**Background**

Rice growers on small, wet plots spray by knapsack, because tractors sink and contractors' aircraft are too large. We are a specialist maker selling through farm-machinery dealers, and we need an agricultural spraying drone: an electric multi-rotor craft with a 10 litre tank. One person carries it to the field, fills it, flies it and changes its battery many times a day. Dealers repair it.

**Goals**

- Carry 10 L of spray at a take-off mass of no more than 25 kg, the limit of its operating class.
- Hover for 10 minutes at 25 kg on one charge.
- Total thrust at nominal voltage of at least 1.5 times the take-off weight.
- Spray at least 3.5 L/min at 3 bar, over a 3 m swath from 1.5 to 2 m above the crop.
- Pack into 900 x 900 mm, 700 mm high, with loose parts no longer than 800 mm. Packing and battery changes need no tools.
- Works cost of at most 2,400 euros, battery included.

**Constraints**

- 3,000 a year.
- It uses the dealers' battery: 44.4 V, 16 Ah, 192 x 156 x 65 mm, 4 kg.
- The tank outlet takes a G1/4 fitting. The filler is strained and at least 65 mm clear.
- It stands on a 15 degree bank, full or empty, and survives a 3 g landing at 25 kg.
- It works in rain, dust and its own spray, and is hosed down daily.
- Our trade is light metalwork and plastics for farm machinery. We have no carbon laminating, and our moulds can't unscrew a thread.

## Design

**Lifting 25 kg on the dealers' pack**

The pack holds 16 Ah x 44.4 V = 710 Wh. Using three quarters of it in 10 minutes allows about 3,200 W. At 25 kg each rotor lifts 61 N. A 762 mm disc has 0.456 m², so ideal hover power is about 460 W a rotor, or 1,840 W in all. I estimate 3,150 W at the battery, which is 71 A. Power goes up as the disc shrinks: 610 mm propellers would draw about 3,900 W and land after 8 minutes.

Six rotors with the same total area would be 622 mm across and would need two more motors, controllers, arms and hinges. I leave them out to save cost. The price is that a failed rotor brings the craft down. The flight controller therefore fences it in over the plot, at no more than 5 m/s and 5 m up. It cuts all four motors if the craft tilts by 60 degrees or still crosses the fence. Before that, three rotors at full thrust could push an empty craft of 15 kg for an estimated 0.3 s, which adds 450 N x 0.3 s / 15 kg = 9 m/s. It flies farthest if that push points 45 degrees upward: less gravity, it then does 11.4 m/s sideways and 3.4 m/s upward. It would go 2 m in the push and 17 m in the 1.5 s before it lands. Everyone, the pilot too, must stay 30 m back from the fence, which leaves 11 m for tumbling and errors of position. A thrown blade could fly farther: before release its reach must be worked out and its hold proved at overspeed.

The rotors stand on a 1,393 mm diagonal, so neighbours are 985 mm apart with 223 mm between tips. Each bought outrunner is rated 2.8 N m, 6 N m peak. Hover takes 17.3 A x 44.4 V x 0.9 / 283 rad/s = 2.4 N m at about 2,700 rpm, a thin margin. Full throttle on a fresh pack should give 150 N a rotor, and that is the load case for the arms. It takes 2.4 x 150 / 61 = 5.9 N m, also a thin margin; if torque or heat measures too high, the motor must grow. The lower 6901 bearing carries the 150 N easily, with a static rating of about 1.4 kN.

**Tank below, battery between**

The tank hangs between the legs under the middle of the craft, so the trim changes little as it empties. The battery lies on the tank's deck, below the body. On top of the body it would need a deck over the sealed canopy, and the pilot would reach between propeller tips at every change. Here he opens a strap, lifts the pack over a 16 mm lip and draws it out to the rear.

The tank is polyethylene with a 3 mm wall, rotationally moulded because it is hollow with ledges, pillars and bolt tunnels. Its mould can't release a thread, so the filler neck and the G1/4 boss are spin-welded on. The strainer leaves 76 mm clear at its mouth and 65 mm at its floor.

**Arms that fold and still carry 59 N m**

With fixed arms the lamps at the arm ends span about 1,100 mm, so the arms must fold. Folded downward, they would hang to 50 mm above the mud. They therefore swing sideways by 127 degrees about a vertical pivot, each into a clip on its neighbour. With the blades folded back the craft is about 770 mm square.

The pivot is 391 mm from the shaft, and 150 N there makes 59 N m. Taken by the fork alone, with its cheeks 30 mm apart, that is a couple of 2 kN, and any play would show thirteen times larger at the rotor. Instead, two tapered half shells close into a 48 mm tube, and a threaded sleeve draws over 37 mm of them. Six millimetres of spare travel takes up 0.3 mm of wear on the diameter. A greased O-ring drags on the sleeve so that it doesn't shake loose, which a vibration test must show. Thirteen turns by hand free the arm.

The tubes are 6061-T6, 40 x 1.2 inside and 35 x 1 outside. Carbon tube would be lighter, but we can't make it, and bought in it costs more. The worst section is at the inner arm's peg holes: 150 N x 562 mm = 84 N m, over about 1,150 mm³, gives 73 MPa against a yield of about 240. The holes' edges see up to three times that, so fatigue is to be tested. Pairs of nylon sockets clamp the arms between two 2 mm aluminium plates.

**Blades held by a bush, not a bolt**

At 4,200 rpm a blade pulls at its pivot with an estimated 2.6 kN. An 8 mm brass bush bears in both 3 mm hub plates. It stops short of the upper plate's top and bears there over 2.2 mm: 1,300 / (2.2 x 8) = 74 MPa, against the plate's yield of about 240. The blade's nylon eye carries 2,600 / 150 = 17 MPa before its notch; its creep and fatigue are to be tested. The M5 bolt only sets the friction of the fold. The blades are glass-filled nylon, moulded at low cost. They untwist under load, and I expect nearer 130 N than 150 N from a rotor at full speed.

**Keeping water out of the power path**

Each motor stands on a die-cast pod that holds its speed controller. The casting carries off the heat, and its underside is the upper half of the tube clamp. A gasket, a grommet and a rubber bush close the pod, but for a 5 mm drain under the tube. Rubber bungs shut the arm tubes on both sides of the fold, and 65 mm of slack in the harness lies in the outer tube.

A distribution board between the plates feeds the four arms at 17 A each in hover. The main plug is rated 110 A against 71 A, and 300 A peak against 260 A at full throttle. There is no main fuse, since one that blew in flight would drop the craft. A short would drop it anyway and could start a fire, so the main lead needs a fuse by its socket, sized by test to carry full throttle. Pulling the plug is the only isolator.

**Spray outside the folds**

Nozzles under the motors would be only 985 mm apart across the craft, with hoses through every hinge. I use a transverse boom at the legs instead. Its nozzles are 404 and 902 mm from the middle on each side. Four tips of 1 L/min at 3 bar make 4 L/min, from a 5 L/min diaphragm pump with a flow meter before it. The boom spans 1.84 m, so each 684 mm lance pulls out after its detent pin and one push-in hose are released.

**Standing on the bund**

The skids are 530 mm apart. Even if the centre of gravity were as high as the arms, at 515 mm, the craft would tip only at 27 degrees. A 3 g landing puts 184 N on each leg. With the skids free to slide, that bends the 20 x 1 leg tube below its socket by 184 N x 150 mm = 28 N m, or 102 MPa.

**What 3,000 a year asks of the shapes**

- Hinges, sockets, leg clamps and tees are injection moulded in PA6-GF30, with draft and even ribs. Machined metal hinges would cost more.
- One-piece collars and sockets are drilled to size afterwards. The threads of lock sleeve, knuckle, neck and cap are turned, as our moulds can't unscrew.
- Frame plates are laser-cut and need no tool. Hub plates and pod lids are blanked.
- Motors, controllers, avionics, pump, fittings and fasteners are bought.

**Building and mending it**

The frame goes first: bottom plate, board, arms in their sockets, top plate. The shell comes up from below, then the legs, cross tubes, skids, tank and lances. The outer arms, pods, avionics and canopy follow, and the propellers and battery go on last. Six screws open the canopy. To change an outer arm, a dealer undoes the sleeve and the pivot bolt and draws the harness out of the inner arm. Its plugs are fitted after threading, so they must come off first.

**Check against the brief**

- 10 L within 25 kg: missed. The budgeted dry mass of 15.2 kg already makes 25.2 kg with a full tank. A sum over the pieces in aluminium, with wiring, is nearer 17.2 kg, which leaves 7.8 L. Lighter arms and plates are the first thing to buy back. But arm tubes and plates weigh only about 1.4 kg and 2.2 kg must go. Pods, hinges and tank bring that to about 5 kg by their volumes, and thin walls can't spare nearly half of it, so landing gear and body must slim too. Failing that, would the buyer take 7.8 L?
- 10 minutes at 25 kg: 10 on the estimated current; to be tested.
- Thrust of 1.5 times the weight: 1.9 with stiff blades, about 1.65 with untwist; to be tested, with flutter.
- 3.5 L/min at 3 bar: 4 L/min by the tips' rating; pump pressure to be tested.
- 3 m swath: to be tested in the downwash. The middle nozzle gap is 809 mm against about 500 mm outside.
- Packed size: met, about 770 x 770 x 630 mm; lances about 690 mm.
- No tools for packing or battery: met. Nothing senses an unlocked sleeve, so the pilot must check all four. Each sleeve also needs a sealed switch that bars the motors' start until it is home, but can't stop them in flight.
- Dealers' battery and G1/4 outlet: met in size. The buyer must confirm that the pack gives 260 A for seconds and takes our QS8 plug. Filler: met, strained, and 76 mm clear at the mouth; at the strainer's floor it is 65 mm, with no margin.
- 15 degree bank: met, over 27 degrees.
- 3 g landing: leg tubes hold if all four share the load, at 102 MPa against about 240, and at 204 if only one skid lands; nylon joints and tank to be tested.
- Rain, dust, spray and hosing: to be tested.
- Carried by one person: not shown, at 17.2 kg with its battery. The model has no handle yet; one must be added.
- 3,000 a year: the processes suit it.
- Works cost: not costed; it must be summed against the 2,400 euros before release. Four rotors, aluminium tube, moulded hinges and nylon blades serve it.

Four needs are still missed. Their changes aren't yet in the model that follows, and all hold up its release:

1. Wire up the sleeve switches. Their place, which must allow for the sleeve's 6 mm of spare travel, and their wires' way to the controller are to be worked out.
2. Test and fit the fuse. It must carry 260 A for seconds, yet blow before a shorted lead burns, and it needs a sealed holder.
3. Bring the dry craft to 15 kg, or have the buyer's yes to 7.8 L.
4. Add a handle for carrying the folded craft. Its place is to be worked out, and one person must try the carry with the battery in.

design.py (build123d, millimetres) builds the pieces and their assembly, and ends with product, the parts list, where each made piece names the folder of its shop programs. Its other words: bodies: what moves as one, the first standing still; joins: how the copies of a body hold; joints: a tree, each at 0 in the pose drawn; stops: copies that meet at the end of a range; followers: pushed along until they touch; cables: drawn only; order: each copy with the way it comes from, and how far; show: about six seconds of the product at work; limbs: a latch, tab or flap that bends as part of its piece; carries: the load of its use; yearly: how many are made in a year; spec: the ratings, loads, sizes and flows of such a product; drives: what moves each axis; tools: tool points with their payload; balances: it walks, flies, swims or balances; harnesses: wires and cables with their ends, holds and runs, cut to length. Part 1 of 4:

FILE: design.py
"""Four-rotor crop sprayer with a 10 litre tank, folding arms and a transverse boom. x points forward, y left, z up."""
import math

from build123d import *


X, Y, Z = Vector(1, 0, 0), Vector(0, 1, 0), Vector(0, 0, 1)
UP = (Align.CENTER, Align.CENTER, Align.MIN)
BOTH = (-1, 1)
DRAFT = 1  # degrees, mouldings
CORE_DRAFT = 0.6  # degrees, bores and slits in mouldings
CAST_DRAFT = 2  # degrees, die castings
CLEAR = {3: 3.4, 4: 4.5, 5: 5.5, 6: 6.6}  # clearance holes
PILOT_HOLE, TAPPING_CLEAR = 2.8, 3.8  # for thread-forming screws 3.5
CLINCH_HOLE = {3: 4.2, 4: 5.4}
PRESS = 0.08  # interference of press fits
THREAD_PLAY = 0.3  # off the pitch diameter of the turned outside threads
PLATE_T, SHEET_T, BRACKET_T = 2, 1.5, 3
SPIGOT_PLAY = 0.2  # ground off the diameter of a tube's end, for the glue or a sliding fit
RIVET_D, RIVET_HOLE, RIVET_HEAD = 4, 4.1, 8.4

# Axes
ARM_Z = 515
ARM_ANGLES = (-45, 45, 135, 225)  # front right, front left, rear left, rear right
ROTOR_R = 1393 / 2
PROP_ANGLES = (-64, 38, 15, -63)
PROP_HANDS = (1, -1, 1, -1)  # 1 turns anticlockwise from above
HINGE_R, PIVOT_Y, FOLD = 305, 33, 127

# Body
ARM_FACE, FACE_HALF = 178, 36
NOSE, WAIST = (168, 42), (55, 140)
SHELL_Z, RIM_Z, SHELL_WALL = 475, 540, 2.2
SHELL_CHINE, CHINE_INSET, FLOOR_INSET = 12, 2, 11
NOTCH_R = 25
SHELL_SCREWS, SHELL_PILLAR_D = [(a * 148, b * 38) for a in BOTH for b in BOTH], 9
GASKET_T, GASKET_W, GASKET_SQUEEZE = 3, 3.2, 1
CANOPY_Z = RIM_Z + GASKET_T - GASKET_SQUEEZE
CANOPY_WALL, CANOPY_RIM = 2.2, 9
CANOPY_SHOULDER = (27, 52)  # height and inset of the skirt's top
SPINE = [  # x, half width at the foot and at the crease, height of crease and crown
    (-174, 50, 26, 19, 23), (-116, 86, 44, 34, 42), (-58, 106, 54, 43, 53), (0, 110, 56, 45, 56),
    (58, 100, 50, 42, 52), (116, 76, 36, 28, 35), (174, 36, 18, 2, 5)]
CANOPY_SCREWS = [(x, s * y) for x, y in ((136, 70), (0, 122), (-136, 70)) for s in BOTH]
WELL_D, WELL_FLOOR, WELL_WASHER_T = 9, 2.5, 0.5
TAIL_LAMP_Z, TAIL_LENS_FLATS = 513, 38
SERVICE_PORT, GLANDS, GLAND_D = (-112, 0), [(s * 17, -98) for s in BOTH], 16  # cable ports in the floor
DRAINS, DRAIN_D = [(140, 0), (-80, 0), (0, 98), (0, -126)], 2.5
AERIALS, AERIAL_L, AERIAL_STUD = [(-135, s * 20) for s in BOTH], 55, (6, 7)
PHASE_HOLE, SERVICE_PORT_D, ANTENNA_PORT_D, ANTENNA_PANEL = 12, 25, 16, 1.7  # the shell is 0.2 thicker than each grommet's groove
GROMMETS = {  # hole, bore, panel, flange diameter and thickness, and what the leads stretch the pierced skin to
    "Phase": (PHASE_HOLE, 8, SHEET_T, 16, 2, 7.8), "Service": (SERVICE_PORT_D, 19, 2, 31, 2, 7), "Antenna": (ANTENNA_PORT_D, 12, 1.5, 21, 2, 4)}
ANTENNA_PORT = (26, 512)  # y and z in the nose

# Frame between the plates
SOCKET_R, SOCKET_L, SOCKET_H, SOCKET_WALL = 134, 72, 26.5, 2.8
SOCKET_BOLTS = [(a * 26, b * 26.5) for a in BOTH for b in BOTH]
CLAMP_GAP = 0.5  # each half of a split clamp stops this short of the tube's axis
PEG_D, PEG_HOLE = 4.8, 5
PLATE_INSET, WELL_R = 10, 84
LEAD_SLOT, LEAD_SLOT_W = 18, GLAND_D + 8  # from over each gland toward the board, so that the main leads bend clear of the plate's edge
FLOOR_Z, DECK_Z = ARM_Z - SOCKET_H, ARM_Z + SOCKET_H + PLATE_T  # upper faces of the two plates
TRAY = (80, 204)
TRAY_SCREWS = [(a * 28, b * 93) for a in BOTH for b in BOTH]
BOARD_APOTHEM, BOARD_T, STANDOFF_H = 50, 2, 10
BOARD_SCREWS = [(a * 17, b * 44) for a in BOTH for b in BOTH]
TERMINALS, TERMINAL_H, LUG_T, MAIN_WIRE_D = [(s * 9, -29) for s in BOTH], 6, 1.2, 7.2  # M5 screw terminals for the main lead, minus and plus
TERMINAL_PINS = [(a * 4.43, b * 4.43) for a in (-1, 0, 1) for b in (-1, 0, 1) if a or b]
CONTROLLER = (56, 76, 16)
CONTROLLER_PORTS = {  # face, y and pins of each JST GH socket
    "M1": (1, -28, 3), "power": (1, -10, 4), "antenna": (1, 10, 6), "M2": (1, 28, 3),
    "M4": (-1, -30, 3), "lamp": (-1, -16, 4), "radio": (-1, 0, 5), "spray": (-1, 15, 5), "M3": (-1, 30, 3)}
MODULE, MODULE_X = (42, 28, 12), 116  # power module and receiver

# Arms
INNER_D, INNER_WALL, OUTER_D, OUTER_WALL = 40, 1.2, 35, 1
INNER_L, OUTER_L, MOUTH_CHAMFER = 197, 385, 0.3
LOOM_D, LOOM_TIE = 9.8, 5  # an arm's harness, and its tie's place from the tube's inner end
BUNG_L, BUNG_WALL, BUNG_SQUEEZE = 8, 2, 0.4
COLLAR_L, COLLAR_FLANGE = 26, 3.4
HINGE_D, HINGE_BORE, ROOT_THROAT = 48, 38, 35
ROOT_START, ROOT_SEAT, SHELL_START, SHELL_END = -72, -20, -12, 52  # along the arm from the pivot
KNUCKLE_SEAT, KNUCKLE_END = 56, 118
KEY_L, KEY_W, KEY_TAPER = 7, 6, 8
HINGE_PLAY = 0.2
ROOT_RIVETS, ROOT_PAD, KNUCKLE_RIVET, KNUCKLE_HEAD_R = (-62, -36), 24.5, 76, 20.2
FORK_GAP, FORK_T, FORK_H, EYE_D, BUSH_D = 26, 4, 40, 16, 8
PIVOT_BORE, BUSH_CHAMFER = 5.1, 0.4
PIVOT_BUSH = (BUSH_D + PRESS, FORK_GAP - HINGE_PLAY)  # pressed into the knuckle
LOCK_D, LOCK_PITCH, LOCK_START, LOCK_TURNS, LOCK_TAPER = 45, 3, 65, 13, 1.5  # unlocked, the sleeve keeps two turns of its thread
RING_D, RING_CORD, RING_X, RING_GROOVE, RING_SQUEEZE = 42, 2, 58, 2.6, 0.35  # greased O-ring and its groove
RING_SEAT_D = RING_D + 0.4  # the groove's bottom stretches the ring
LAND_D = RING_SEAT_D + 2 * (RING_CORD - RING_SQUEEZE)
SLEEVE_START, SLEEVE_END, SLEEVE_D, SLEEVE_RIBS = 15, 88, 55, 18
TAKE_UP = 6  # the sleeve can run on so far, which takes up 0.3 on the cone's diameter
SLEEVE_SEAT, NUT_START, WEB_END = SHELL_END + TAKE_UP + 1, LOCK_START + TAKE_UP, SLEEVE_START - TAKE_UP - 0.5
SLEEVE_BORE = [(HINGE_D / 2 + 0.6, SLEEVE_START), (HINGE_D / 2, SLEEVE_START + 0.6), (LAND_D / 2, SLEEVE_SEAT), (LAND_D / 2, NUT_START)]
REST_X, REST_SCREWS, REST_LUG_T = -30, (-34, -58), 4
REST_ROOT, REST_TIP, REST_WALL = (22, 14), (13, 7), 2.6  # width and depth of the channel
CLIP_R, CLIP_T, CLIP_W = OUTER_D / 2 + 0.05, 2.5, 22
CLIP_WRAP, CLIP_LIP, CLIP_FLARE = 27, 6, 30  # the jaws reach so many degrees past the tube's middle: about 30 N in and out

# Pods, from the tube's axis under the motor shaft
POD_R, POD_NOSE, POD_HALF, POD_W = 47, 80, 48, 56
POD_STEP, POD_TOP, POD_WALL = 19, 43.5, 2
POD_RIM, POD_GASKET_T, POD_GASKET_W = POD_TOP - 1, 1.5, 2.5  # the lid lies on pads above the rim
POD_PORT_X, POD_PORT_D, POD_RIBS = 10, 20, (-32, -19, -6, 26, 36)  # the cable way into the tube, and the saddle
POD_SCREWS = [(x, s * 22.5) for x in (-32, 36) for s in BOTH]
POD_BOSS_H, CLAMP_BOSS_H, LID_THREAD = 12, 9, 8
POD_PEG_X, POD_PEG_H, POD_FINS = -22, 5, (-44, -22, -11, 0, 11, 22)
POD_DRAIN_X, POD_DRAIN_D = 30, 5  # through the underside of tube and clamp: it drains and vents pod and lamp
LID_SCREWS = [(-74, s * 24) for s in BOTH]
MOTOR_SCREWS = [(a * 13, b * 37) for a in BOTH for b in BOTH]
MOTOR_SCREW_Z = 16
PHASE_X = 27
ESC, ESC_X, ESC_SCREWS = (68, 34, 19), -38, [(s * 25.5, -s * 12) for s in BOTH]
LENS_D, LENS_L, LENS_SPIGOT, LENS_WALL = 44, 24, 10, 2.2
LENS_HOLE = OUTER_D - 2 * OUTER_WALL
LAMP_D, LAMP_T, LAMP_SEAT = 28, 1.6, -3
MOTOR_D, MOTOR_H, MOTOR_BASE_D, MOTOR_BASE_T = 92, 39, 88, 6
BELL_TOP, STATOR_D, STATOR_H, STATOR_Z = 32, 81, 20, 9.5
SHAFT_D, BEARING_D, BEARING_W, BEARING_Z = 12, 24, 6, (3, 24)  # ball bearings 6901
PILOT_D, PILOT_BORE = 10, 10.1

# Propellers
PROP_D, BLADE_PIVOT = 762, 32
HUB_T, HUB_D, SPACER_D, HUB_PCD = 3, 36, 30, 21
SHANK_W, SHANK_T, SHANK_L, WASHER_T = 26, 6, 26, 1
SHANK_BLEND = 16  # the shank runs out into the aerofoil
BLADE_BOSS_D, BLADE_BOSS_H = 17, 11  # round the eye, which carries the blade's pull
HUB_GAP = BLADE_BOSS_H + 2 * WASHER_T
PILOT_H = HUB_T + HUB_GAP + 2  # the motor's pilot centres both hub plates
BLADE_BUSH = (BUSH_D - 0.02, HUB_GAP + 2 * HUB_T - 0.4)  # it bears in both hub plates, and is short so that the locknut sets the friction
BLADE_RISE = 18  # of the tip
BLADE_FOLD = 90 + math.degrees(math.acos((SPACER_D + SHANK_W) / 2 / BLADE_PIVOT))
# A rotor gives 150 N at 4200 rpm on a full pack, and 116 N at 3700 rpm with all four on 44.4 V
BLADE = [  # at even steps from shank to tip: chord, pitch angle, thickness, thickness of the trailing edge, camber
    (24, 0, 5.6, 4, 0), (32, 8, 5.6, 2.6, 0.6), (50, 17, 5.4, 1.3, 1.6), (62, 17.5, 5.2, 0.8, 2.8), (66, 16, 5.1, 0.6, 3.2), (66, 14, 4.9, 0.6, 3.2),
    (64, 12.5, 4.7, 0.6, 3.1), (60, 11, 4.4, 0.6, 2.9), (56, 9.5, 4, 0.6, 2.7), (51, 8.5, 3.6, 0.6, 2.5), (46, 8, 3.2, 0.6, 2.2), (39, 7.5, 2.8, 0.6, 1.8),
    (31, 7, 2.3, 0.6, 1.2), (16, 6.5, 1.6, 0.6, 0.3)]

# Landing gear
TUBE_D, LEG_WALL, SKID_WALL, LANCE_WALL = 20, 1, 1.5, 0.8  # the cross tubes are of the skids' tube
LEG_X, SPLAY = 67, 20
SKID_Y, SKID_L, FOAM_D, FOAM_L = 265, 624, 34, 196
SKID_Z, FOAM_BORE = FOAM_D / 2, 0.96 * TUBE_D
FITTING_D = 27
TEE_RUN, TEE_STEM, TEE_SEAT, TEE_SCREW, TEE_BOSS_H = 23, 38, 13, 17.5, 10
TEE_BOLT_Y, TEE_PEG_D, TEE_PEG_HOLE, FITTED_HOLE = 26, 3.8, 4, 3.1
CROSS_L = 2 * (LEG_X - TEE_SEAT)
LEG_SEAT, LEG_SOCKET_L = 14, 50
LEG_FLANGE = (52, 58, 4)
LEG_SCREWS = [(a * 19, b * 22) for a in BOTH for b in BOTH]
LEG_SPACER, SPACER_HOLE = (7, 1.2, FLOOR_Z - PLATE_T - SHELL_Z + LEG_FLANGE[2]), 7.2  # tube, wall and length
EAR_HALF, EAR_Y, EAR_END, SLIT = 4.8, 18, 23, 2
CLAMP_L, CLAMP_REACH, CLAMP_LUG_T = 36, 50, 4.4
SOCKET_SCREW_Z, CLAMP_SCREW_Z, LEG_BOLT_HALF = -41, 20, 14
LEG_L = round((SHELL_Z - SKID_Z) / math.cos(math.radians(SPLAY)) - LEG_SEAT - TEE_SEAT, 1)

# Tank, in the craft's frame
TANK_WALL, TANK_R, TANK_BLEND = 3, 10, 1.5
TANK_TOP, TANK_BELT, TANK_KEEL = 298, 206, 132
TANK_CORNERS = {  # left side; the widths are set for 10 litres and an air space
    "tail": (-212, 46, TANK_BELT), "rear": (-105, 116, TANK_BELT), "front": (130, 116, TANK_BELT), "nose": (272, 50, 271),
    "deck tail": (-190, 44, TANK_TOP), "deck rear": (-98, 102, TANK_TOP), "deck front": (130, 102, TANK_TOP),
    "keel rear": (-138, 30, TANK_KEEL), "keel front": (168, 30, TANK_KEEL)}
TANK_CHIN = (298, 250)
TANK_PARTING = [(130, TANK_BELT), (268, 269), (310, 262)]  # x and z of the mould's seam
LEDGE_T, LEDGE_Y, LEDGE_X, LEDGE_WASHER_T, TUNNEL_D = 32, 164, (-92, 92), 2, 10.5
LEDGE_TOP = TANK_BELT + LEDGE_T / 2
TANK_SLEEVE, SLEEVE_HOLE, LUG_WASHER_T = (9, 1, LEDGE_T + CLAMP_LUG_T), 9.2, 1.6  # tube, wall and length
SHOULDER_Z, SHOULDERS = 326, [(-104, -84, -58, -34), (36, 66, 104, 120)]  # x of foot, top, top and foot
NECK_AT, NECK_LEAN, NECK_D, NECK_H, NECK_PITCH, FILLER_D = (245, 0, 310), 10, 104, 24, 4, 80
NECK_WALL, NECK_FLANGE, NECK_HOLE, NECK_THREAD = 4.4, 3, 100, 19.6
NECK_SPIGOT = NECK_HOLE + PRESS  # tight, so that it welds in the hole as well as under its flange
RUN_OUT, CAP_TURNS = 4.5, 4
BOWL_R, BOWL_DROP = 64, 34
SUMP_X, SUMP_Z, OUTLET_HOLE = 122, 104, 18
INSERT_D, INSERT_COLLAR = 10, 3
DECK_INSERTS = [(x, s * 45) for x in (-122, 94) for s in BOTH]
KEEL_INSERTS = [(x, s * 18) for x in (-70, 36) for s in BOTH]
CAP_WALL, CAP_SKIRT, CAP_GRIPS, VENT_D, VENT_RISE = 3, 22.5, 24, 6, 4
UMBRELLA_D, AIR_HOLES = 20, [(a * 4.6, b * 4.6, VENT_RISE) for a in BOTH for b in BOTH]
SEAL_D, SEAL_T, SEAL_SQUEEZE = 99.4, 2, 0.4
CAP_THREAD = NECK_H + SEAL_T - SEAL_SQUEEZE - RUN_OUT - 0.6  # where the thread starts, under the face that presses the seal
STRAINER_H, STRAINER_FLANGE, STRAINER_WALL = 48, 85, 1.5

# Battery
BATTERY, BATTERY_X = (192, 156, 65), -14
BATTERY_PAD = (BATTERY[0] - 2, BATTERY[1] - 2, 1)
LIP_W, LIP_H, LIP_PAD = 56, 16, (12, 52, 1)  # end stops
LIP_X = BATTERY[0] / 2 + LIP_PAD[2] + 0.5
CRADLE_Z = TANK_TOP + INSERT_COLLAR + PLATE_T
BATTERY_Z = CRADLE_Z + BATTERY_PAD[2]
STRAP_W, STRAP_T = 30, 1.5
PLUG_Z, PLUG_X, PLUG_Y = 354, -142, -120  # mouth of the main socket
PLUG_SIZE, PLUG_SCREWS, PLUG_EAR_T = (30, 32, 17), [(11, s * 21) for s in BOTH], 4
SHELF_Z = PLUG_Z - CLAMP_LUG_T

# Spray system
BOOM_Z, BOOM_RISE, LANCE_L = 131, 5, 684
NOZZLES = (180, 680)  # along each lance from the cross tube
LANCE_STEM, LANCE_BOLTS, LANCE_PIN_Y, PIN_D, PIN_HOLE, PIN_HALF = 62, (-17, 17), 38, 5, 5.1, 14.7
PIN_EYE, PIN_RING_R = 7.3, 10.25
HOLDER_L, NOZZLE_TAB, NOZZLE_PORT, NOZZLE_DROP, NOZZLE_NECK = 20, 3, 25, 17, 40
PUMP_X, PUMP_PLATE_Z = -112, TANK_KEEL - INSERT_COLLAR - PLATE_T
PUMP_DROP, OUTLET_DROP, INLET_DROP, PUMP_PORT = 38, 17, 43.5, 50  # below the pump plate
PUMP_SCREWS = [(a * 26, y) for a in BOTH for y in (-58, -32)]
PLATE_TIE = (-66, -40)  # a cable tie passes two holes here
SPLITTER_X, METER_X, FITTING_PORT, FITTING_SCREW = -20, 6, 27, 8
G14_D, G14_PITCH, ELBOW_PORT = 13.16, 1.337, 30  # pipe thread G1/4, and the reach of its elbow

# Antenna
MAST_X, MAST_Z, MAST_H, MAST_D, MAST_HEAD = 181, 534, 60, 14, 24
MAST_SCREWS, MAST_BRACKET_W = [(s * 8, 508) for s in BOTH], 28  # y and z in the nose
MAST_THREAD, BRACKET_MARGIN, BRACKET_FOOT, BACK_WASHER_T = 10, 8, 16, 0.8
DOWEL_D, DOWEL_L, DOWEL_OUT, FOOT_DOWEL, HEAD_DOWELS = 2, 6, 2.5, (0, 4.6), [(0, -8), (0, 6)]  # they set the compass straight ahead
MAST_PROFILE = [(MAST_D / 2 - 0.5, 0), (MAST_D / 2, 0.5), (MAST_D / 2, MAST_H - 9), (MAST_HEAD / 2, MAST_H - 3), (MAST_HEAD / 2, MAST_H)]
MAST_DOWELS = [((*FOOT_DOWEL, 0), Z), *(((*at, MAST_H), -Z) for at in HEAD_DOWELS)]
WALL_LEAN = math.degrees(math.atan(CHINE_INSET / (RIM_Z - SHELL_Z - SHELL_CHINE)))


def tan(angle):
    return math.tan(math.radians(angle))


def leg_y(z):
    return SKID_Y - (z - SKID_Z) * tan(SPLAY)


def spot(place, x=0, y=0, z=0):
    """A point of a placed piece, in the craft's frame."""
    return list((place * Pos(x, y, z)).position)


def way(place, direction):
    return list((place * Pos(direction)).position - place.position)


def nose_wall(y, z):
    """On the outside of the shell's front wall: z points out of it and y up along it."""
    return Pos(NOSE[0] - (RIM_Z - z) * tan(WALL_LEAN), y, z) * Rot(0, 90 + WALL_LEAN, 0) * Rot(0, 0, 90)


TANK_BOLTS = [(a * LEG_X, s * (leg_y(LEDGE_TOP) - CLAMP_REACH)) for s in BOTH for a in BOTH]
FLANGE_SCREWS = [(a * LEG_X + x, s * leg_y(SHELL_Z) + y) for s in BOTH for a in BOTH for x, y in LEG_SCREWS]
FRAME_BOLTS = [tuple(spot(Rot(0, 0, a), SOCKET_R + x, y)[:2]) for a in ARM_ANGLES for x, y in SOCKET_BOLTS]
SHELF_SCREWS = [(-LEG_X - PLUG_X - x, -PLUG_Y - y - leg_y(SHELF_Z)) for x, y in PLUG_SCREWS]
LEVEL = Plane.XY.rotated((-SPLAY, 0, 0))  # the horizontal, in a leg's own frame
NECK = Pos(NECK_AT) * Rot(0, NECK_LEAN, 0)
TAIL_LAMP = Rot(0, 0, 180) * nose_wall(0, TAIL_LAMP_Z)
BRACKET_KNEE = (MAST_Z - MAST_SCREWS[0][1]) / math.cos(math.radians(WALL_LEAN))
BRACKET_REACH = MAST_X - nose_wall(0, MAST_Z).position.X
INNER_START, OUTER_START = HINGE_R + ROOT_SEAT - INNER_L, HINGE_R + KNUCKLE_SEAT
LENS_X = OUTER_START + OUTER_L - ROTOR_R
FOLDED = Pos(-HINGE_R, 0, 0) * Rot(0, 0, -90) * Pos(HINGE_R, PIVOT_Y, 0) * Rot(0, 0, FOLD) * Pos(0, -PIVOT_Y, 0)  # the neighbouring arm, from a hinge
CLIP = FOLDED * Pos((REST_X - spot(FOLDED, y=CLIP_R + CLIP_T)[0]) / way(FOLDED, X)[0], 0, 0)


def rod(at, direction, d, length, draft=0, mode=Mode.ADD):
    """A round boss from a point; it narrows by its draft."""
    with Locations(Plane(at, z_dir=direction)):
        if draft:
            Cone(d / 2, d / 2 - length * tan(draft), length, align=UP, mode=mode)
        else:
            Cylinder(d / 2, length, align=UP, mode=mode)


def bore(at, direction, d, length, draft=0):
    rod(at, direction, d, length, draft, Mode.SUBTRACT)


def lead_in(at, direction, d, size=0.6):
    bore(at, direction, d + 2 * size, 2 * size, 45)


def tube_seat(at, direction, d, length, core_draft):
    """A drilled socket with its lead-in; the tube stops on the cone of the drill's point. With a draft it is the hole as moulded."""
    foot = d / 2 - length * tan(core_draft)
    bore(at, direction, d, length, core_draft)
    with Locations(Plane(Vector(at) + direction * length, z_dir=direction)):
        Cone(foot, 0, foot / tan(59), align=UP, mode=Mode.SUBTRACT)
    lead_in(at, direction, d)


def figure(points, plane=Plane.XY, radius=0):
    """A polygon with rounded corners that faces along its plane's normal."""
    turn = sum(a[0] * b[1] - b[0] * a[1] for a, b in zip(points, [*points[1:], points[0]]))
    with BuildSketch(plane) as sketch:
        Polygon(*(points if turn > 0 else points[::-1]), align=None)
        if radius:
            fillet(sketch.vertices(), radius)
    return sketch.sketch


def pad(x0, x1, y0, y1, plane=Plane.XY, radius=0):
    return figure([(x0, y0), (x1, y0), (x1, y1), (x0, y1)], plane, radius)


def level(z):
    return Plane.XY.offset(z)


def rib(x0, x1, y0, y1, z0, z1, radius=0, draft=DRAFT, mode=Mode.ADD):
    """A block that narrows from z0 to z1."""
    lean = abs(z1 - z0) * tan(draft)
    loft([pad(x0, x1, y0, y1, level(z0), radius), pad(x0 + lean, x1 - lean, y0 + lean, y1 - lean, level(z1), radius)], ruled=True, mode=mode)


def turn_z(points, mode=Mode.ADD):
    """Revolves a profile of (radius, z)."""
    revolve(figure(points, Plane.XZ), Axis.Z, mode=mode)


def tube(d, wall, length, holes=(), spigot=None):
    with BuildPart() as piece:
        with BuildSketch():
            Circle(d / 2)
            Circle(d / 2 - wall, mode=Mode.SUBTRACT)
        extrude(amount=length)
        if spigot:
            revolve(pad((d - SPIGOT_PLAY) / 2, d, *spigot, Plane.XZ), Axis.Z, mode=Mode.SUBTRACT)
        for z, side, size in holes:
            bore(side * (d / 2) + Z * z, -side, size, d / 2)
    return piece.part


# ---------------------------------------------------------------- body

def body_plan(inset, z, radius=10):
    """The body's outline: four arm faces, a blunt nose and tail, and a waist on each side."""
    quarter = [Vector(NOSE), *(Vector(ARM_FACE, s * FACE_HALF).rotate(Axis.Z, 45) for s in BOTH), Vector(WAIST)]
    half = quarter + [Vector(-p.X, p.Y) for p in reversed(quarter)]
    ring = half + [-p for p in half]
    corners = []
    for before, p, after in zip([ring[-1], *ring], ring, [*ring[1:], ring[0]]):
        a, b = Z.cross(p - before).normalized(), Z.cross(after - p).normalized()
        corners.append(tuple(p + (a + b) * (inset / (1 + a.dot(b))))[:2])
    return figure(corners, level(z), radius)


def shell_form(wall=0):
    with BuildPart() as form:
        loft([body_plan(FLOOR_INSET + wall / 2, SHELL_Z + wall), body_plan(CHINE_INSET + wall, SHELL_Z + SHELL_CHINE + wall / 3), body_plan(wall, RIM_Z)], ruled=True)
    return form.part


def notch(radius, plane):
    """The U in the shell's wall that a root collar fills."""
    with BuildSketch(plane) as sketch:
        with BuildLine():
            Polyline((-radius, 0), (-radius, RIM_Z - ARM_Z), (radius, RIM_Z - ARM_Z), (radius, 0))
            ThreePointArc((radius, 0), (0, -radius), (-radius, 0))
        make_face()
    return sketch.sketch


ANTENNA_SEAT = nose_wall(*ANTENNA_PORT) * Pos(0, 0, ANTENNA_PANEL - SHELL_WALL)
SHELL_PORTS = [(TAIL_LAMP, LENS_HOLE), (nose_wall(*ANTENNA_PORT), ANTENNA_PORT_D), *((nose_wall(*p), CLEAR[3]) for p in MAST_SCREWS)]
FLOOR_PORTS = [(SERVICE_PORT, SERVICE_PORT_D), *((at, GLAND_D + 0.2) for at in GLANDS), *((at, AERIAL_STUD[0] + 0.2) for at in AERIALS), *((at, DRAIN_D) for at in DRAINS)]


def make_lower_shell():
    boss_h = FLOOR_Z - PLATE_T - SHELL_Z
    with BuildPart() as shell:
        add(shell_form())
        add(shell_form(SHELL_WALL), mode=Mode.SUBTRACT)
        for x, y in FLANGE_SCREWS:  # pillars round the spacers that take the legs' screws up to the bottom plate
            rod((x, y, SHELL_Z + 1), Z, LEG_SPACER[0] + 5, boss_h - 1, DRAFT)
        for x, y in SHELL_SCREWS:  # pillars that hold nose and tail up against the gasket
            rod((x, y, SHELL_Z + 1), Z, SHELL_PILLAR_D, boss_h - 1, DRAFT)
            bore((x, y, SHELL_Z), Z, CLEAR[3] + 0.6, boss_h, CORE_DRAFT)
        for y in sorted({y for _, y in FLANGE_SCREWS}):
            rib(-LEG_X - 19, LEG_X + 19, y - 0.8, y + 0.8, SHELL_Z + 1, SHELL_Z + 8)
        for x, y in FLANGE_SCREWS:
            bore((x, y, SHELL_Z), Z, SPACER_HOLE + 0.3, boss_h, CORE_DRAFT)
        for at, d in FLOOR_PORTS:
            bore((*at, SHELL_Z), Z, d, SHELL_WALL)
        for angle in ARM_ANGLES:
            extrude(notch(NOTCH_R, Plane(Rot(0, 0, angle) * Pos(ARM_FACE, 0, ARM_Z) * Plane.YZ.location)), 8, both=True, mode=Mode.SUBTRACT)
        for place, d in SHELL_PORTS:
            bore(spot(place, z=1), way(place, -Z), d, SHELL_WALL + 2)
        bore(spot(ANTENNA_SEAT), way(ANTENNA_SEAT, Z), ANTENNA_PORT_D + 7, 2, -10)  # thins the wall for its grommet
    return shell.part


def spine_section(x, foot, half, crease, crown, wall):
    foot, half, crease, crown = foot - 1.5 * wall, half - wall / 2, crease - wall, crown - wall
    with BuildSketch(Plane.YZ.offset(x)) as sketch:
        with BuildLine():
            Polyline((-half, crease), (-foot, -8), (foot, -8), (half, crease))
            ThreePointArc((half, crease), (0, crown), (-half, crease))
        make_face()
        fillet(sketch.vertices().group_by(Axis.Y)[-1], 16 - wall)
    return sketch.sketch


def canopy_form(wall=0):
    """A faceted skirt with a crowned spine along it."""
    height, inset = CANOPY_SHOULDER
    with BuildPart() as form:
        loft([spine_section(*row, wall) for row in SPINE])
        reach = NOSE[0] - 3 - 1.1 * wall
        extrude(figure([(-reach, 1), (reach, 1), (reach - 30, 70), (30 - reach, 70)], Plane.XZ), WAIST[1], both=True, mode=Mode.INTERSECT)
        loft([body_plan(wall, 0), body_plan(1 + wall, CANOPY_RIM - 0.7 * wall), body_plan(inset, height - wall)], ruled=True)
    return form.part


def make_canopy():
    seat = DECK_Z - CANOPY_Z
    with BuildPart() as room:
        add(canopy_form(CANOPY_WALL))
        for x, y in CANOPY_SCREWS:
            bore((x, y, seat), Z, WELL_D + 4, 30, -2)
    with BuildPart() as canopy:
        add(canopy_form())
        add(room.part, mode=Mode.SUBTRACT)
        for x, y in CANOPY_SCREWS:  # wells that stand on the top plate and limit the gasket's squeeze
            bore((x, y, seat + WELL_FLOOR), Z, WELL_D, 30, -2)
            bore((x, y, seat), Z, CLEAR[3], WELL_FLOOR)
    return canopy.part


def make_canopy_gasket():
    with BuildPart() as gasket:
        extrude(body_plan(0, 0), GASKET_T)
        extrude(body_plan(GASKET_W, 0), GASKET_T, mode=Mode.SUBTRACT)
    return gasket.part


def pierce(points, d, depth=PLATE_T):
    with Locations(*points):
        Cylinder(d / 2, depth, align=UP, mode=Mode.SUBTRACT)


def make_bottom_plate():
    with BuildPart() as plate:
        extrude(body_plan(PLATE_INSET, 0, 6), PLATE_T)
        with BuildSketch():  # windows at nose and tail and under the sockets, and slots for the main leads
            with PolarLocations(120, 2):
                RectangleRounded(52, 60, 10)
            with PolarLocations(SOCKET_R + 5, 4, 45):
                RectangleRounded(30, 36, 8)
            with Locations([(x, y + LEAD_SLOT / 2) for x, y in GLANDS]):
                SlotCenterToCenter(LEAD_SLOT, LEAD_SLOT_W, rotation=90)
        extrude(amount=PLATE_T, mode=Mode.SUBTRACT)
        pierce(FRAME_BOLTS + FLANGE_SCREWS, CLINCH_HOLE[4])
        pierce(BOARD_SCREWS + SHELL_SCREWS, CLINCH_HOLE[3])
    return plate.part


def make_top_plate():
    with BuildPart() as plate:
        extrude(body_plan(PLATE_INSET, 0, 6), PLATE_T)
        with BuildSketch():  # the well, and lightening windows
            Circle(WELL_R)
            with PolarLocations(SOCKET_R - 3, 4, 45):
                RectangleRounded(50, 36, 8)
        extrude(amount=PLATE_T, mode=Mode.SUBTRACT)
        pierce(FRAME_BOLTS, CLEAR[4])
        pierce(CANOPY_SCREWS + TRAY_SCREWS, CLINCH_HOLE[3])
    return plate.part


def make_tray():
    with BuildPart() as tray:
        with BuildSketch():
            RectangleRounded(*TRAY, 10)
            with Locations((0, -62), (0, 62)):
                with GridLocations(32, 13, 2, 3):
                    SlotOverall(24, 5, mode=Mode.SUBTRACT)
        extrude(amount=SHEET_T)
        pierce(TRAY_SCREWS, CLEAR[3])
    return tray.part


def make_socket_half():
    """Two halves grip an inner arm between the plates; the peg clocks the arm."""
    half, (bolt_x, bolt_y) = SOCKET_L / 2, SOCKET_BOLTS[-1]
    with BuildPart() as socket:
        rod((-half, 0, 0), X, INNER_D + 2 * SOCKET_WALL, SOCKET_L)
        rib(-half, half, -40, 40, CLAMP_GAP, SOCKET_H, mode=Mode.INTERSECT)
        rib(-bolt_x, bolt_x, -bolt_y - 2, bolt_y + 2, CLAMP_GAP, CLAMP_GAP + 3)
        for x in (-bolt_x, bolt_x):
            rib(x - 1.6, x + 1.6, -bolt_y, bolt_y, CLAMP_GAP, SOCKET_H)
        for x, y in SOCKET_BOLTS:
            rod((x, y, CLAMP_GAP), Z, 10.6, SOCKET_H - CLAMP_GAP, DRAFT)
            bore((x, y, CLAMP_GAP), Z, CLEAR[4] + 0.5, SOCKET_H, CORE_DRAFT)
        bore((-half, 0, 0), X, INNER_D, SOCKET_L)
        rod((0, 0, INNER_D / 2 + 0.5), -Z, PEG_D, 3, DRAFT)
    return socket.part


def make_root_collar():
    """Rubber: the flange is trapped between socket and shell, the plug fills the notch, the ribbed ring hugs the arm."""
    with BuildPart() as collar:
        extrude(notch(NOTCH_R + 2, Plane.XY), COLLAR_FLANGE, dir=Z)
        extrude(notch(NOTCH_R, Plane.XY), 9, dir=Z)
        rod((0, 0, 0), Z, 2 * NOTCH_R - 2, COLLAR_L, DRAFT)
        with Locations((0, 0, 9)):
            with PolarLocations(NOTCH_R - 1.4, 24):
                Box(2.4, 3, COLLAR_L - 11, align=UP)
        bore((0, 0, 0), Z, INNER_D, COLLAR_L)
        lead_in((0, 0, 0), Z, INNER_D)
    return collar.part


def lens_spigot():
    """The spigot by which every lens is bonded in, with the lamp board's seat."""
    seat, r = LAMP_D / 2 + 0.1, (LENS_HOLE - SPIGOT_PLAY) / 2
    turn_z([(seat + 0.2, -LENS_SPIGOT), (r - 0.6, -LENS_SPIGOT), (r - 0.1, 0.6 - LENS_SPIGOT), (r, -3), (r, 0), (seat - 1.1, 0), (seat - 1, LAMP_SEAT), (seat, LAMP_SEAT)])


def make_lamp_lens():
    r, inside = LENS_D / 2, LAMP_D / 2 - 1
    with BuildPart() as lens:
        turn_z([(0, 0), (r, 0), (r - 0.1, 3), (inside + 3.4, 3), (inside + 2, LENS_L), (0, LENS_L)])
        fillet(lens.edges().group_by(Axis.Z)[-1], 7)
        with BuildPart(mode=Mode.PRIVATE) as flute:  # the flutes spread the light
            loft([pad(inside - 1, out, -half, half, level(z)) for out, half, z in ((r - 0.5, 1.4, 2), (r - 2, 1.2, 14), (inside, 1, LENS_L - 3))], ruled=True)
        with PolarLocations(0, 12):
            add(flute.part)
        with BuildPart(mode=Mode.SUBTRACT) as room:
            rod((0, 0, 0), Z, 2 * inside, LENS_L - LENS_WALL - 0.4, 2)
            fillet(room.edges().group_by(Axis.Z)[-1], 4.5)
        lens_spigot()
    return lens.part


def make_tail_lens():
    with BuildPart() as lens:
        with BuildSketch() as hexagon:
            RegularPolygon(TAIL_LENS_FLATS / 2, 6, major_radius=False)
            fillet(hexagon.vertices(), 3)
        extrude(amount=4, taper=DRAFT)
        chamfer(lens.edges().group_by(Axis.Z)[-1], 1.5)
        bore((0, 0, 0), Z, LAMP_D - 2, 4 - LENS_WALL, 2)
        lens_spigot()
    return lens.part


def make_mast_bracket():
    """Bent from strip; it lies on the nose wall with its origin between the two screws."""
    out, down = (v.rotate(Axis.Z, -WALL_LEAN) for v in (Y, -X))
    knee, inner = Vector(BRACKET_KNEE, 0), Vector(BRACKET_KNEE - BRACKET_T * tan(45 - WALL_LEAN / 2), BRACKET_T)
    seat, tip = knee + out * BRACKET_REACH, knee + out * (BRACKET_REACH + BRACKET_MARGIN)
    with BuildPart() as bracket:
        with BuildSketch(Plane.YZ) as side:
            Polygon((-BRACKET_FOOT, 0), knee, tip, tip + down * BRACKET_T, inner, (-BRACKET_FOOT, BRACKET_T), align=None)
            fillet(side.vertices().sort_by_distance(knee)[0], 2 * BRACKET_T)
            fillet(side.vertices().sort_by_distance(inner)[0], BRACKET_T)
        extrude(amount=MAST_BRACKET_W / 2, both=True)
        pierce([(y, 0) for y, _ in MAST_SCREWS], CLEAR[3], BRACKET_T)
        bore((0, seat.X, seat.Y), (0, down.X, down.Y), CLEAR[4], BRACKET_T)
        bore((FOOT_DOWEL[1], seat.X, seat.Y), (0, down.X, down.Y), DOWEL_D + 0.1, BRACKET_T)
    return bracket.part


def make_mast():
    with BuildPart() as mast:
        turn_z([(0, 0), *MAST_PROFILE, (0, MAST_H)])
        bore((0, 0, 0), Z, 4, MAST_THREAD)
        bore((0, 0, 0), Z, 3.3, MAST_THREAD + 3)
        for at, direction in MAST_DOWELS:
            bore(at, direction, DOWEL_D - 0.02, DOWEL_L - DOWEL_OUT)
    return mast.part


def make_power_board():
    with BuildPart() as board:
        with BuildSketch():
            RegularPolygon(BOARD_APOTHEM, 8, major_radius=False, rotation=22.5)
        extrude(amount=BOARD_T)
        pierce(BOARD_SCREWS, 3.2, BOARD_T)
        pierce(TERMINALS, 5.3, BOARD_T)
        with Locations(TERMINALS):
            pierce(TERMINAL_PINS, 1.85, BOARD_T)
    return board.part


def make_lamp_board():
    with BuildPart() as board:
        Cylinder(LAMP_D / 2, LAMP_T, align=UP)
    return board.part


# ---------------------------------------------------------------- arms

INNER_HOLES = [(z, Y * s, d) for z, d in [(SOCKET_R - INNER_START, PEG_HOLE), *((HINGE_R + x - INNER_START, RIVET_HOLE) for x in ROOT_RIVETS)] for s in BOTH]
INNER_HOLES += [(LOOM_TIE, -Y.rotate(Axis.Z, s * 17), 4) for s in BOTH]
OUTER_HOLES = [*((KNUCKLE_RIVET - KNUCKLE_SEAT, Y * s, RIVET_HOLE) for s in BOTH), (ROTOR_R + POD_PEG_X - OUTER_START, -Y, PEG_HOLE),
               (ROTOR_R + POD_PORT_X - OUTER_START, Y, POD_PORT_D), (ROTOR_R + POD_DRAIN_X - OUTER_START, -Y, POD_DRAIN_D)]
INNER_SPIGOT, OUTER_SPIGOT = (INNER_L + ROOT_START - ROOT_SEAT, INNER_L), (0, KNUCKLE_END - KNUCKLE_SEAT)


def arm_tube(d, wall, length, holes, spigot):
    """Both mouths are chamfered for the harness and its bung."""
    with BuildPart() as arm:
        add(tube(d, wall, length, holes, spigot))
        for z, direction in ((0, Z), (length, -Z)):
            lead_in((0, 0, z), direction, d - 2 * wall, MOUTH_CHAMFER)
    return arm.part


def make_inner_arm():
    return arm_tube(INNER_D, INNER_WALL, INNER_L, INNER_HOLES, INNER_SPIGOT)


def make_outer_arm():
    return arm_tube(OUTER_D, OUTER_WALL, OUTER_L, OUTER_HOLES, OUTER_SPIGOT)


def bung(bore_d):
    """Rubber: it shuts an arm tube and grips the harness, on each side of the fold."""
    r, hub = (bore_d + BUNG_SQUEEZE) / 2, (LOOM_D - BUNG_SQUEEZE) / 2
    with BuildPart() as piece:
        turn_z([(hub + 0.1, 0), (r, 0), (r - 0.1, BUNG_L - 1), (r - 0.7, BUNG_L), (r - BUNG_WALL, BUNG_L), (r - BUNG_WALL - 0.3, BUNG_WALL),
                (hub + BUNG_WALL + 0.3, BUNG_WALL), (hub + BUNG_WALL, BUNG_L), (hub, BUNG_L)])
    return piece.part


def make_inner_bung():
    return bung(INNER_D - 2 * INNER_WALL)


def make_outer_bung():
    return bung(OUTER_D - 2 * OUTER_WALL)


def hinge_key(end):
    """The wedge on the knuckle that enters the tongue's tip, so that lift can't slide one half shell past the other."""
    tip = KEY_W / 2 - KEY_L * tan(KEY_TAPER)
    return figure([(end, -KEY_W / 2), (end, KEY_W / 2), (end - KEY_L, tip), (end - KEY_L, -tip)], Plane.XZ.offset(HINGE_BORE / 2 - 1))


def make_hinge_root(core_draft=0):
    """The fixed half: a socket, a fork on the left, a tapered half-shell tongue and the rest's lug on the right."""
    r, eye = HINGE_D / 2, EYE_D / 2
    cheek = [(-48, 12), (SHELL_START, 12), (SHELL_START, r - 1), (0, PIVOT_Y - eye + 1), (-3, PIVOT_Y + eye - 1.5), (-48, r - 3)]
    with BuildPart() as root:
        extrude(figure(cheek, level(FORK_GAP / 2)), FORK_T, taper=DRAFT)
        for x, y in ((-44, 19), (-33, 15), (-23, 14)):  # ribs that fan out from the eye
            with BuildSketch(level(FORK_GAP / 2 + FORK_T)):
                SlotCenterPoint((x / 2 - 1.5, (y + PIVOT_Y + 1) / 2), (x, y), 2.2)
            extrude(amount=2.8)
        rod((0, PIVOT_Y, FORK_GAP / 2), Z, EYE_D, FORK_T, DRAFT)
        rod((0, PIVOT_Y, FORK_GAP / 2), Z, EYE_D - 4, (FORK_H - FORK_GAP) / 2, DRAFT)
        for x in ROOT_RIVETS:
            rod((x, 0, r - 3), Z, 10, ROOT_PAD - r + 3, 5)
        mirror(about=Plane.XY)
        rod((sum(ROOT_RIVETS) / 2, 0, r - 3), Z, 13, ROOT_PAD - r + 3.3, 10)  # the round boss between the rivets
        rib(REST_X - 10, REST_X + 10, REST_SCREWS[1] - 6, -r + 3, 0, REST_LUG_T, radius=2)
        for x in (REST_X - 8, REST_X + 8):
            loft([pad(x - 1.3, x + 1.3, REST_SCREWS[1] - 3, -r + 5, level(REST_LUG_T)), pad(x - 1.1, x + 1.1, -r - 4, -r + 5, level(13))], ruled=True)
        rod((ROOT_START, 0, 0), X, HINGE_D, SLEEVE_START - ROOT_START)
        rod((SLEEVE_START, 0, 0), X, HINGE_D, SHELL_END - SLEEVE_START, LOCK_TAPER)
        revolve(pad(SHELL_START, SHELL_END, 0, r + 0.2, Plane.XZ), Axis.X, -180, mode=Mode.SUBTRACT)
        tube_seat((ROOT_START, 0, 0), X, INNER_D, ROOT_SEAT - ROOT_START, core_draft)
        bore((ROOT_SEAT, 0, 0), X, ROOT_THROAT, 3)
        bore((ROOT_SEAT + 3, 0, 0), X, HINGE_BORE, SHELL_END - ROOT_SEAT, -CORE_DRAFT)
        extrude(hinge_key(SHELL_END), 8, mode=Mode.SUBTRACT)
        for x in ROOT_RIVETS:
            bore((x, 0, -ROOT_PAD), Z, RIVET_HOLE, 2 * ROOT_PAD)
        for y in REST_SCREWS:
            bore((REST_X, y, 0), Z, TAPPING_CLEAR, REST_LUG_T, -CORE_DRAFT)
        bore((0, PIVOT_Y, -FORK_H / 2), Z, PIVOT_BORE, FORK_H)
    return root.part


def lock_radius(x):
    """Of the cone that the two half shells make together."""
    return HINGE_D / 2 - (x - SLEEVE_START) * tan(LOCK_TAPER)


def make_hinge_knuckle(core_draft=0):
    """The moving half: a bushed eye, the other half of the cone with its key, and the outer arm's socket with the sleeve's thread on it."""
    r, half = HINGE_D / 2, FORK_GAP / 2 - HINGE_PLAY
    start, end, lip = SHELL_START + HINGE_PLAY, SHELL_END + HINGE_PLAY, RING_X + RING_GROOVE
    with BuildPart() as knuckle:
        rod((0, PIVOT_Y, 0), Z, EYE_D - 1, half, DRAFT)
        for s in BOTH:  # two ribs box the eye in
            rib(s * 4.4 - 1.8, s * 4.4 + 1.8, r - 8, PIVOT_Y, 0, half)
        extrude(figure([(-7, r - 3), (WEB_END, r - 3), (WEB_END, r + 4), (6, PIVOT_Y + 3), (-7, PIVOT_Y)]), 2.2)
        bore((0, PIVOT_Y, half), -Z, BUSH_D, half, core_draft)
        mirror(about=Plane.XY)
        revolve(figure([(start, 0), (end, 0), (end, lock_radius(end)), (SLEEVE_START, r), (start, r)], Plane.XZ), Axis.X, -180)
        extrude(figure([(start, 0), (0, 0), (start, 2.6)]), r + 1, both=True, mode=Mode.SUBTRACT)  # the heel swings clear of the tongue
        rod((end, 0, 0), X, LOCK_D, RING_X - end)
        rod((RING_X, 0, 0), X, RING_SEAT_D, RING_GROOVE)
        rod((lip, 0, 0), X, LOCK_D, KNUCKLE_END - lip)
        chamfer(knuckle.edges().group_by(Axis.X)[-1], LOCK_PITCH / 2)
        bore((start, 0, 0), X, HINGE_BORE + 2, end - start, LOCK_TAPER)  # the wall grows toward its root
        bore((end, 0, 0), X, OUTER_D - 3, KNUCKLE_SEAT - end, 5)
        lead_in((end, 0, 0), X, OUTER_D - 3, 1)  # the harness slides over this edge
        extrude(hinge_key(end), 4)
        tube_seat((KNUCKLE_END, 0, 0), -X, OUTER_D, KNUCKLE_END - KNUCKLE_SEAT, core_draft)
        for s in BOTH:  # the rivets are sunk under the thread
            with Locations(Plane((KNUCKLE_RIVET, 0, s * KNUCKLE_HEAD_R), z_dir=Z * s)):
                CounterSinkHole(RIVET_HOLE / 2, RIVET_HEAD / 2, 5, 120)
    return knuckle.part


def make_lock_sleeve():
    """Its thread draws the bored skirt onto the cone of both half shells; the O-ring drags on a plain land and keeps it from shaking loose."""
    r, nut = SLEEVE_D / 2, LOCK_D / 2
    with BuildPart() as sleeve:
        turn_z([(0, SLEEVE_START), (r, SLEEVE_START), (r - 1, NUT_START - 3), (nut + 3.2, NUT_START), (nut + 2.7, SLEEVE_END - 2), (nut + 2, SLEEVE_END), (0, SLEEVE_END)])
        with BuildPart(mode=Mode.PRIVATE) as grip:
            rib(nut, r + 1.8, -1.9, 1.9, SLEEVE_START, SLEEVE_END - 14, radius=0.8, draft=0.7)
        with PolarLocations(0, SLEEVE_RIBS):
            add(grip.part)
        turn_z([(0, SLEEVE_START), *SLEEVE_BORE, (nut, NUT_START), (nut, SLEEVE_END), (0, SLEEVE_END)], Mode.SUBTRACT)
    return sleeve.part


def clip_profile():
    """A C that opens toward -y, with flared lips."""
    tip = Vector(CLIP_R + CLIP_T / 2, 0).rotate(Axis.Z, 90 + CLIP_WRAP)
    with BuildSketch(Plane.YZ) as profile:
        Circle(CLIP_R + CLIP_T)
        Circle(CLIP_R, mode=Mode.SUBTRACT)
        add(figure([(0, 0), (3 * tip.X, 3 * tip.Y), (3 * tip.X, -3 * tip.Y)]), mode=Mode.SUBTRACT)
        for s in BOTH:
            root = Vector(tip.X, s * tip.Y)
            SlotCenterPoint(root + Vector(-CLIP_LIP / 2, 0).rotate(Axis.Z, -s * CLIP_FLARE), root, CLIP_T)
    return profile.sketch


def rest_beam():
    """The rest's channel from the lug to the clip, in the hinge's frame."""
    (width, depth), (tip_width, tip_depth) = REST_ROOT, REST_TIP
    start, knee, tip = REST_SCREWS[0] + 9, REST_SCREWS[1] - 7, spot(CLIP, y=CLIP_R + CLIP_T)[1] - 8
    with BuildPart() as beam:
        for wall, lean, mode in ((0, depth * tan(DRAFT), Mode.ADD), (REST_WALL, -depth * tan(DRAFT), Mode.SUBTRACT)):
            plans = []
            for inset, z in ((wall, -wall), (wall + lean, -wall - depth)):
                side = [(width / 2 - inset, start - inset), (width / 2 - inset, knee), (tip_width / 2 - inset, tip)]
                plans.append(figure([(REST_X + s * x, y) for s in BOTH for x, y in side[::s]], level(z)))
            loft(plans, ruled=True, mode=mode)
        split(bisect_by=Plane((0, knee, -depth), z_dir=(0, depth - tip_depth, knee - tip)))
    return beam.part


def make_arm_rest():
    """A channel that carries a springy C-clip; the neighbouring arm, folded, snaps into it along y."""
    hinge = CLIP.inverse()
    with BuildPart() as rest:
        add(hinge * rest_beam())
        bore((-CLIP_W, 0, 0), X, 2 * CLIP_R + CLIP_T, 2 * CLIP_W)
        with BuildPart():
            rib(-CLIP_W / 2, CLIP_W / 2, -OUTER_D, OUTER_D, 0, OUTER_D)
            mirror(about=Plane.XY)
            extrude(clip_profile(), CLIP_W, both=True, mode=Mode.INTERSECT)
        for y in REST_SCREWS:
            rod(spot(hinge, REST_X, y), -Z, 8.6, REST_ROOT[1], DRAFT)
            bore(spot(hinge, REST_X, y), -Z, PILOT_HOLE, REST_ROOT[1], -CORE_DRAFT)
    return rest.part


def bush(d, length):
    with BuildPart() as piece:
        Cylinder(d / 2, length, align=UP)
        chamfer(piece.edges().group_by(Axis.Z)[-1], BUSH_CHAMFER)
        bore((0, 0, 0), Z, PIVOT_BORE, length)
    return piece.part


def make_pivot_bush():
    return bush(*PIVOT_BUSH)


# ---------------------------------------------------------------- pods and propellers

def pod_plan(inset, z):
    with BuildSketch(level(z)) as plan:
        with Locations(((POD_HALF + 2 - POD_NOSE) / 2, 0)):
            Rectangle(POD_NOSE + POD_HALF + 2 - 2 * inset, POD_W + 4 - 2 * inset)
        Circle(POD_R - inset)
        fillet([v for v in plan.vertices() if abs(v.Y) > 1], 6)
    return plan.sketch

def make_pod():
    """A sealed tub with a flat floor for the speed controller, on a ribbed saddle that is the upper half of the tube clamp."""
    lean, floor = (POD_RIM - POD_STEP) * tan(CAST_DRAFT), POD_STEP + POD_WALL
    x, y = POD_HALF + 0.6, POD_W / 2 + 0.6
    with BuildPart() as room:
        loft([pod_plan(POD_WALL + lean, floor), pod_plan(POD_WALL, POD_RIM)], ruled=True)
        for px, py in MOTOR_SCREWS:
            bore((px, py, POD_RIM), -Z, 10.4, POD_RIM - POD_STEP, -CAST_DRAFT)
            bore(Vector(px, py).normalized() * (POD_R - 3) + Z * POD_RIM, -Z, 8, POD_RIM - POD_STEP, -CAST_DRAFT)  # ties the boss to the wall
        for px, py in LID_SCREWS:
            rib(px - 9, px + 3, py - 6 + math.copysign(3, py), py + 6 + math.copysign(3, py), POD_RIM, POD_STEP, radius=3, draft=-CAST_DRAFT, mode=Mode.SUBTRACT)
    with BuildPart() as pod:
        rib(-x, x, -y, y, POD_STEP, CLAMP_GAP, radius=6, draft=CAST_DRAFT)
        half = POD_WALL / 2 + 0.45
        for x0, x1 in zip((half - x, *POD_RIBS), (*POD_RIBS, x - half)):
            rib(x0 + half, x1 - half, 2 * half - y, y - 2 * half, POD_STEP, CLAMP_GAP, radius=3, draft=-CAST_DRAFT, mode=Mode.SUBTRACT)
        for px, py in POD_SCREWS:
            rod((px, py, CLAMP_GAP), Z, 8.6, POD_STEP - CLAMP_GAP, -CAST_DRAFT)
        bore((-x - 1, 0, 0), X, OUTER_D, 2 * x + 2)
        loft([pod_plan(lean, POD_STEP), pod_plan(0, POD_RIM)], ruled=True)
        add(room.part, mode=Mode.SUBTRACT)
        bore((POD_PORT_X, 0, POD_STEP), Z, POD_PORT_D, POD_WALL)
        for px, py in ESC_SCREWS:
            bore((ESC_X + px, py, POD_STEP), Z, CLEAR[3], POD_WALL)
        for px, py in POD_SCREWS:
            bore((px, py, CLAMP_GAP), Z, 4, POD_BOSS_H - CLAMP_GAP)
            bore((px, py, CLAMP_GAP), Z, 3.3, POD_BOSS_H + 3)
        for px, py in MOTOR_SCREWS:
            rod((px, py, POD_STEP), -Z, 10, POD_STEP - MOTOR_SCREW_Z, 10)
            rod((px, py, POD_RIM), Z, 10, POD_TOP - POD_RIM, CAST_DRAFT)
            bore((px, py, POD_TOP), -Z, CLEAR[4] + 1.9, POD_TOP - MOTOR_SCREW_Z, CAST_DRAFT)
        for px, py in LID_SCREWS:
            rod((px, py, POD_RIM), Z, 5, POD_TOP - POD_RIM, CAST_DRAFT)
            bore((px, py, POD_TOP), -Z, 3, LID_THREAD)
            bore((px, py, POD_TOP), -Z, 2.5, LID_THREAD + 3)
    return pod.part


def make_pod_clamp():
    """The finned lower half of the tube clamp; its peg sets the motor upright and backs the bung."""
    r = OUTER_D / 2 + POD_WALL
    with BuildPart() as clamp:
        for x in POD_FINS:
            rib(x - 1.8, x + 1.8, 1 - POD_W / 2, POD_W / 2 - 1, -CLAMP_GAP, -r - 6, draft=CAST_DRAFT)
        rod((-POD_HALF, 0, 0), X, 2 * r + 10, 2 * POD_HALF, mode=Mode.INTERSECT)
        rod((-POD_HALF, 0, 0), X, 2 * r, 2 * POD_HALF)
        extrude(pad(-POD_HALF, POD_HALF, -POD_W / 2, POD_W / 2), -CLAMP_GAP - 3)
        rib(-POD_HALF, POD_HALF, -POD_W / 2, POD_W / 2, -CLAMP_GAP, -r - 6, radius=6, draft=CAST_DRAFT, mode=Mode.INTERSECT)
        for x, y in POD_SCREWS:
            rod((x, y, -CLAMP_GAP), -Z, 10, CLAMP_BOSS_H - CLAMP_GAP, CAST_DRAFT)
            bore((x, y, -CLAMP_GAP), -Z, CLEAR[4] + 0.8, CLAMP_BOSS_H - CLAMP_GAP, 3)
        bore((-POD_HALF, 0, 0), X, OUTER_D, 2 * POD_HALF)
        bore((POD_DRAIN_X, 0, -r - 1), Z, POD_DRAIN_D, POD_WALL + 2, -2 * CAST_DRAFT)
        rod((POD_PEG_X, 0, -OUTER_D / 2 - 0.5), Z, PEG_D, POD_PEG_H, CAST_DRAFT)
    return clamp.part


def make_pod_lid():
    with BuildPart() as lid:
        extrude(pod_plan(0, 0), SHEET_T)
        pierce(MOTOR_SCREWS, CLEAR[4])
        pierce(LID_SCREWS, CLEAR[3])
        pierce([(PHASE_X, 0)], PHASE_HOLE)
    return lid.part


def make_pod_gasket():
    with BuildPart() as gasket:
        extrude(pod_plan(0, 0), POD_GASKET_T)
        extrude(pod_plan(POD_GASKET_W, 0), POD_GASKET_T, mode=Mode.SUBTRACT)
    return gasket.part


def make_pod_bush():
    """Rubber: it lines the cable way through tube and floor, and its saddle is squeezed between them. The origin is on the tube's axis."""
    top, foot = POD_STEP + BUNG_SQUEEZE, OUTER_D / 2 - 6
    with BuildPart() as piece:
        rod((0, 0, top), -Z, POD_PORT_D + 6, top, DRAFT)
        bore((-POD_PORT_D, 0, 0), X, OUTER_D, 2 * POD_PORT_D)
        rod((0, 0, top), -Z, POD_PORT_D + 0.2, top - foot, DRAFT)
        rod((0, 0, top), Z, POD_PORT_D + 0.2, POD_WALL + 0.5, DRAFT)
        bore((0, 0, foot), Z, POD_PORT_D - 3, POD_STEP, -DRAFT)
    return piece.part


HUB_SCREWS = [tuple(spot(Rot(0, 0, a), HUB_PCD / 2)[:2]) for a in range(45, 360, 90)]


def make_hub_plate():
    with BuildPart() as plate:
        with BuildSketch() as outline:
            SlotCenterToCenter(2 * BLADE_PIVOT, SHANK_W)
            Circle(HUB_D / 2)
            fillet([v for v in outline.vertices() if abs(v.X) < HUB_D / 2], 12)
        extrude(amount=HUB_T)
        pierce([(0, 0)], PILOT_BORE, HUB_T)
        pierce(HUB_SCREWS, CLEAR[3], HUB_T)
        pierce([(s * BLADE_PIVOT, 0) for s in BOTH], BUSH_D, HUB_T)
    return plate.part


def make_hub_spacer():
    with BuildPart() as spacer:
        Cylinder(SPACER_D / 2, HUB_GAP, align=UP)
        chamfer(spacer.edges().group_by(Axis.Z)[-1], BUSH_CHAMFER)
        pierce([(0, 0)], PILOT_BORE, HUB_GAP)
        pierce(HUB_SCREWS, CLEAR[3], HUB_GAP)
    return spacer.part


def make_blade_bush():
    return bush(*BLADE_BUSH)


def blade_stations():
    first, last = SHANK_L - 3, PROP_D / 2 - BLADE_PIVOT
    shares = [k / (len(BLADE) - 1) for k in range(len(BLADE))]
    return [(first + (last - first) * u, BLADE_RISE * u * u, *row) for u, row in zip(shares, BLADE)]


def aerofoil(x, z, chord, pitch, thick, edge, camber):
    """A cambered section with a round nose and a thin tail; the nose is the high end."""
    shape = ((0, 0, 0), (0.012, 0.31, 0.06), (0.05, 0.59, 0.23), (0.15, 0.89, 0.61), (0.32, 1, 0.96), (0.65, 0.72, 0.83), (1, edge / thick, 0))  # shares of chord, thickness and camber
    upper, lower = ([(chord * (0.45 - u), z + chord * (0.45 - u) * tan(pitch) + arch * camber + side * f * thick / 2) for u, f, arch in shape] for side in (1, -1))
    steps = [math.sqrt(u) for u, _, _ in shape]
    with BuildSketch(Plane.YZ.offset(x)) as section:
        with BuildLine():
            add(Edge.make_spline([*lower[:0:-1], *upper], parameters=[1 - u for u in steps[:0:-1]] + [1 + u for u in steps]))
            Line(upper[-1], lower[-1])
        make_face()
    return section.sketch


def make_blade_ccw():
    with BuildPart() as blade:
        loft([aerofoil(*row) for row in blade_stations()])
        with BuildSketch():
            Circle(SHANK_W / 2)
            Rectangle(SHANK_L, SHANK_W, align=(Align.MIN, Align.CENTER))
        extrude(amount=SHANK_T / 2, both=True)
        loft([pad(-k * SHANK_W / 2, k * SHANK_W / 2, -k * SHANK_T / 2, k * SHANK_T / 2, Plane.YZ.offset(x)) for x, k in ((SHANK_L, 1), (SHANK_L + SHANK_BLEND, 0.5))])
        for s in BOTH:
            rod(Z * (s * SHANK_T / 2), Z * s, BLADE_BOSS_D, (BLADE_BOSS_H - SHANK_T) / 2, DRAFT)
        Hole(BUSH_D / 2 + 0.1)
    return blade.part


def make_blade_cw():
    with BuildPart() as blade:
        add(make_blade_ccw())
        mirror(about=Plane.XZ, mode=Mode.REPLACE)
    return blade.part


# ---------------------------------------------------------------- landing gear and boom

def cross_holes(direction, d, *places):
    return [(z, direction * s, d) for z in places for s in BOTH]
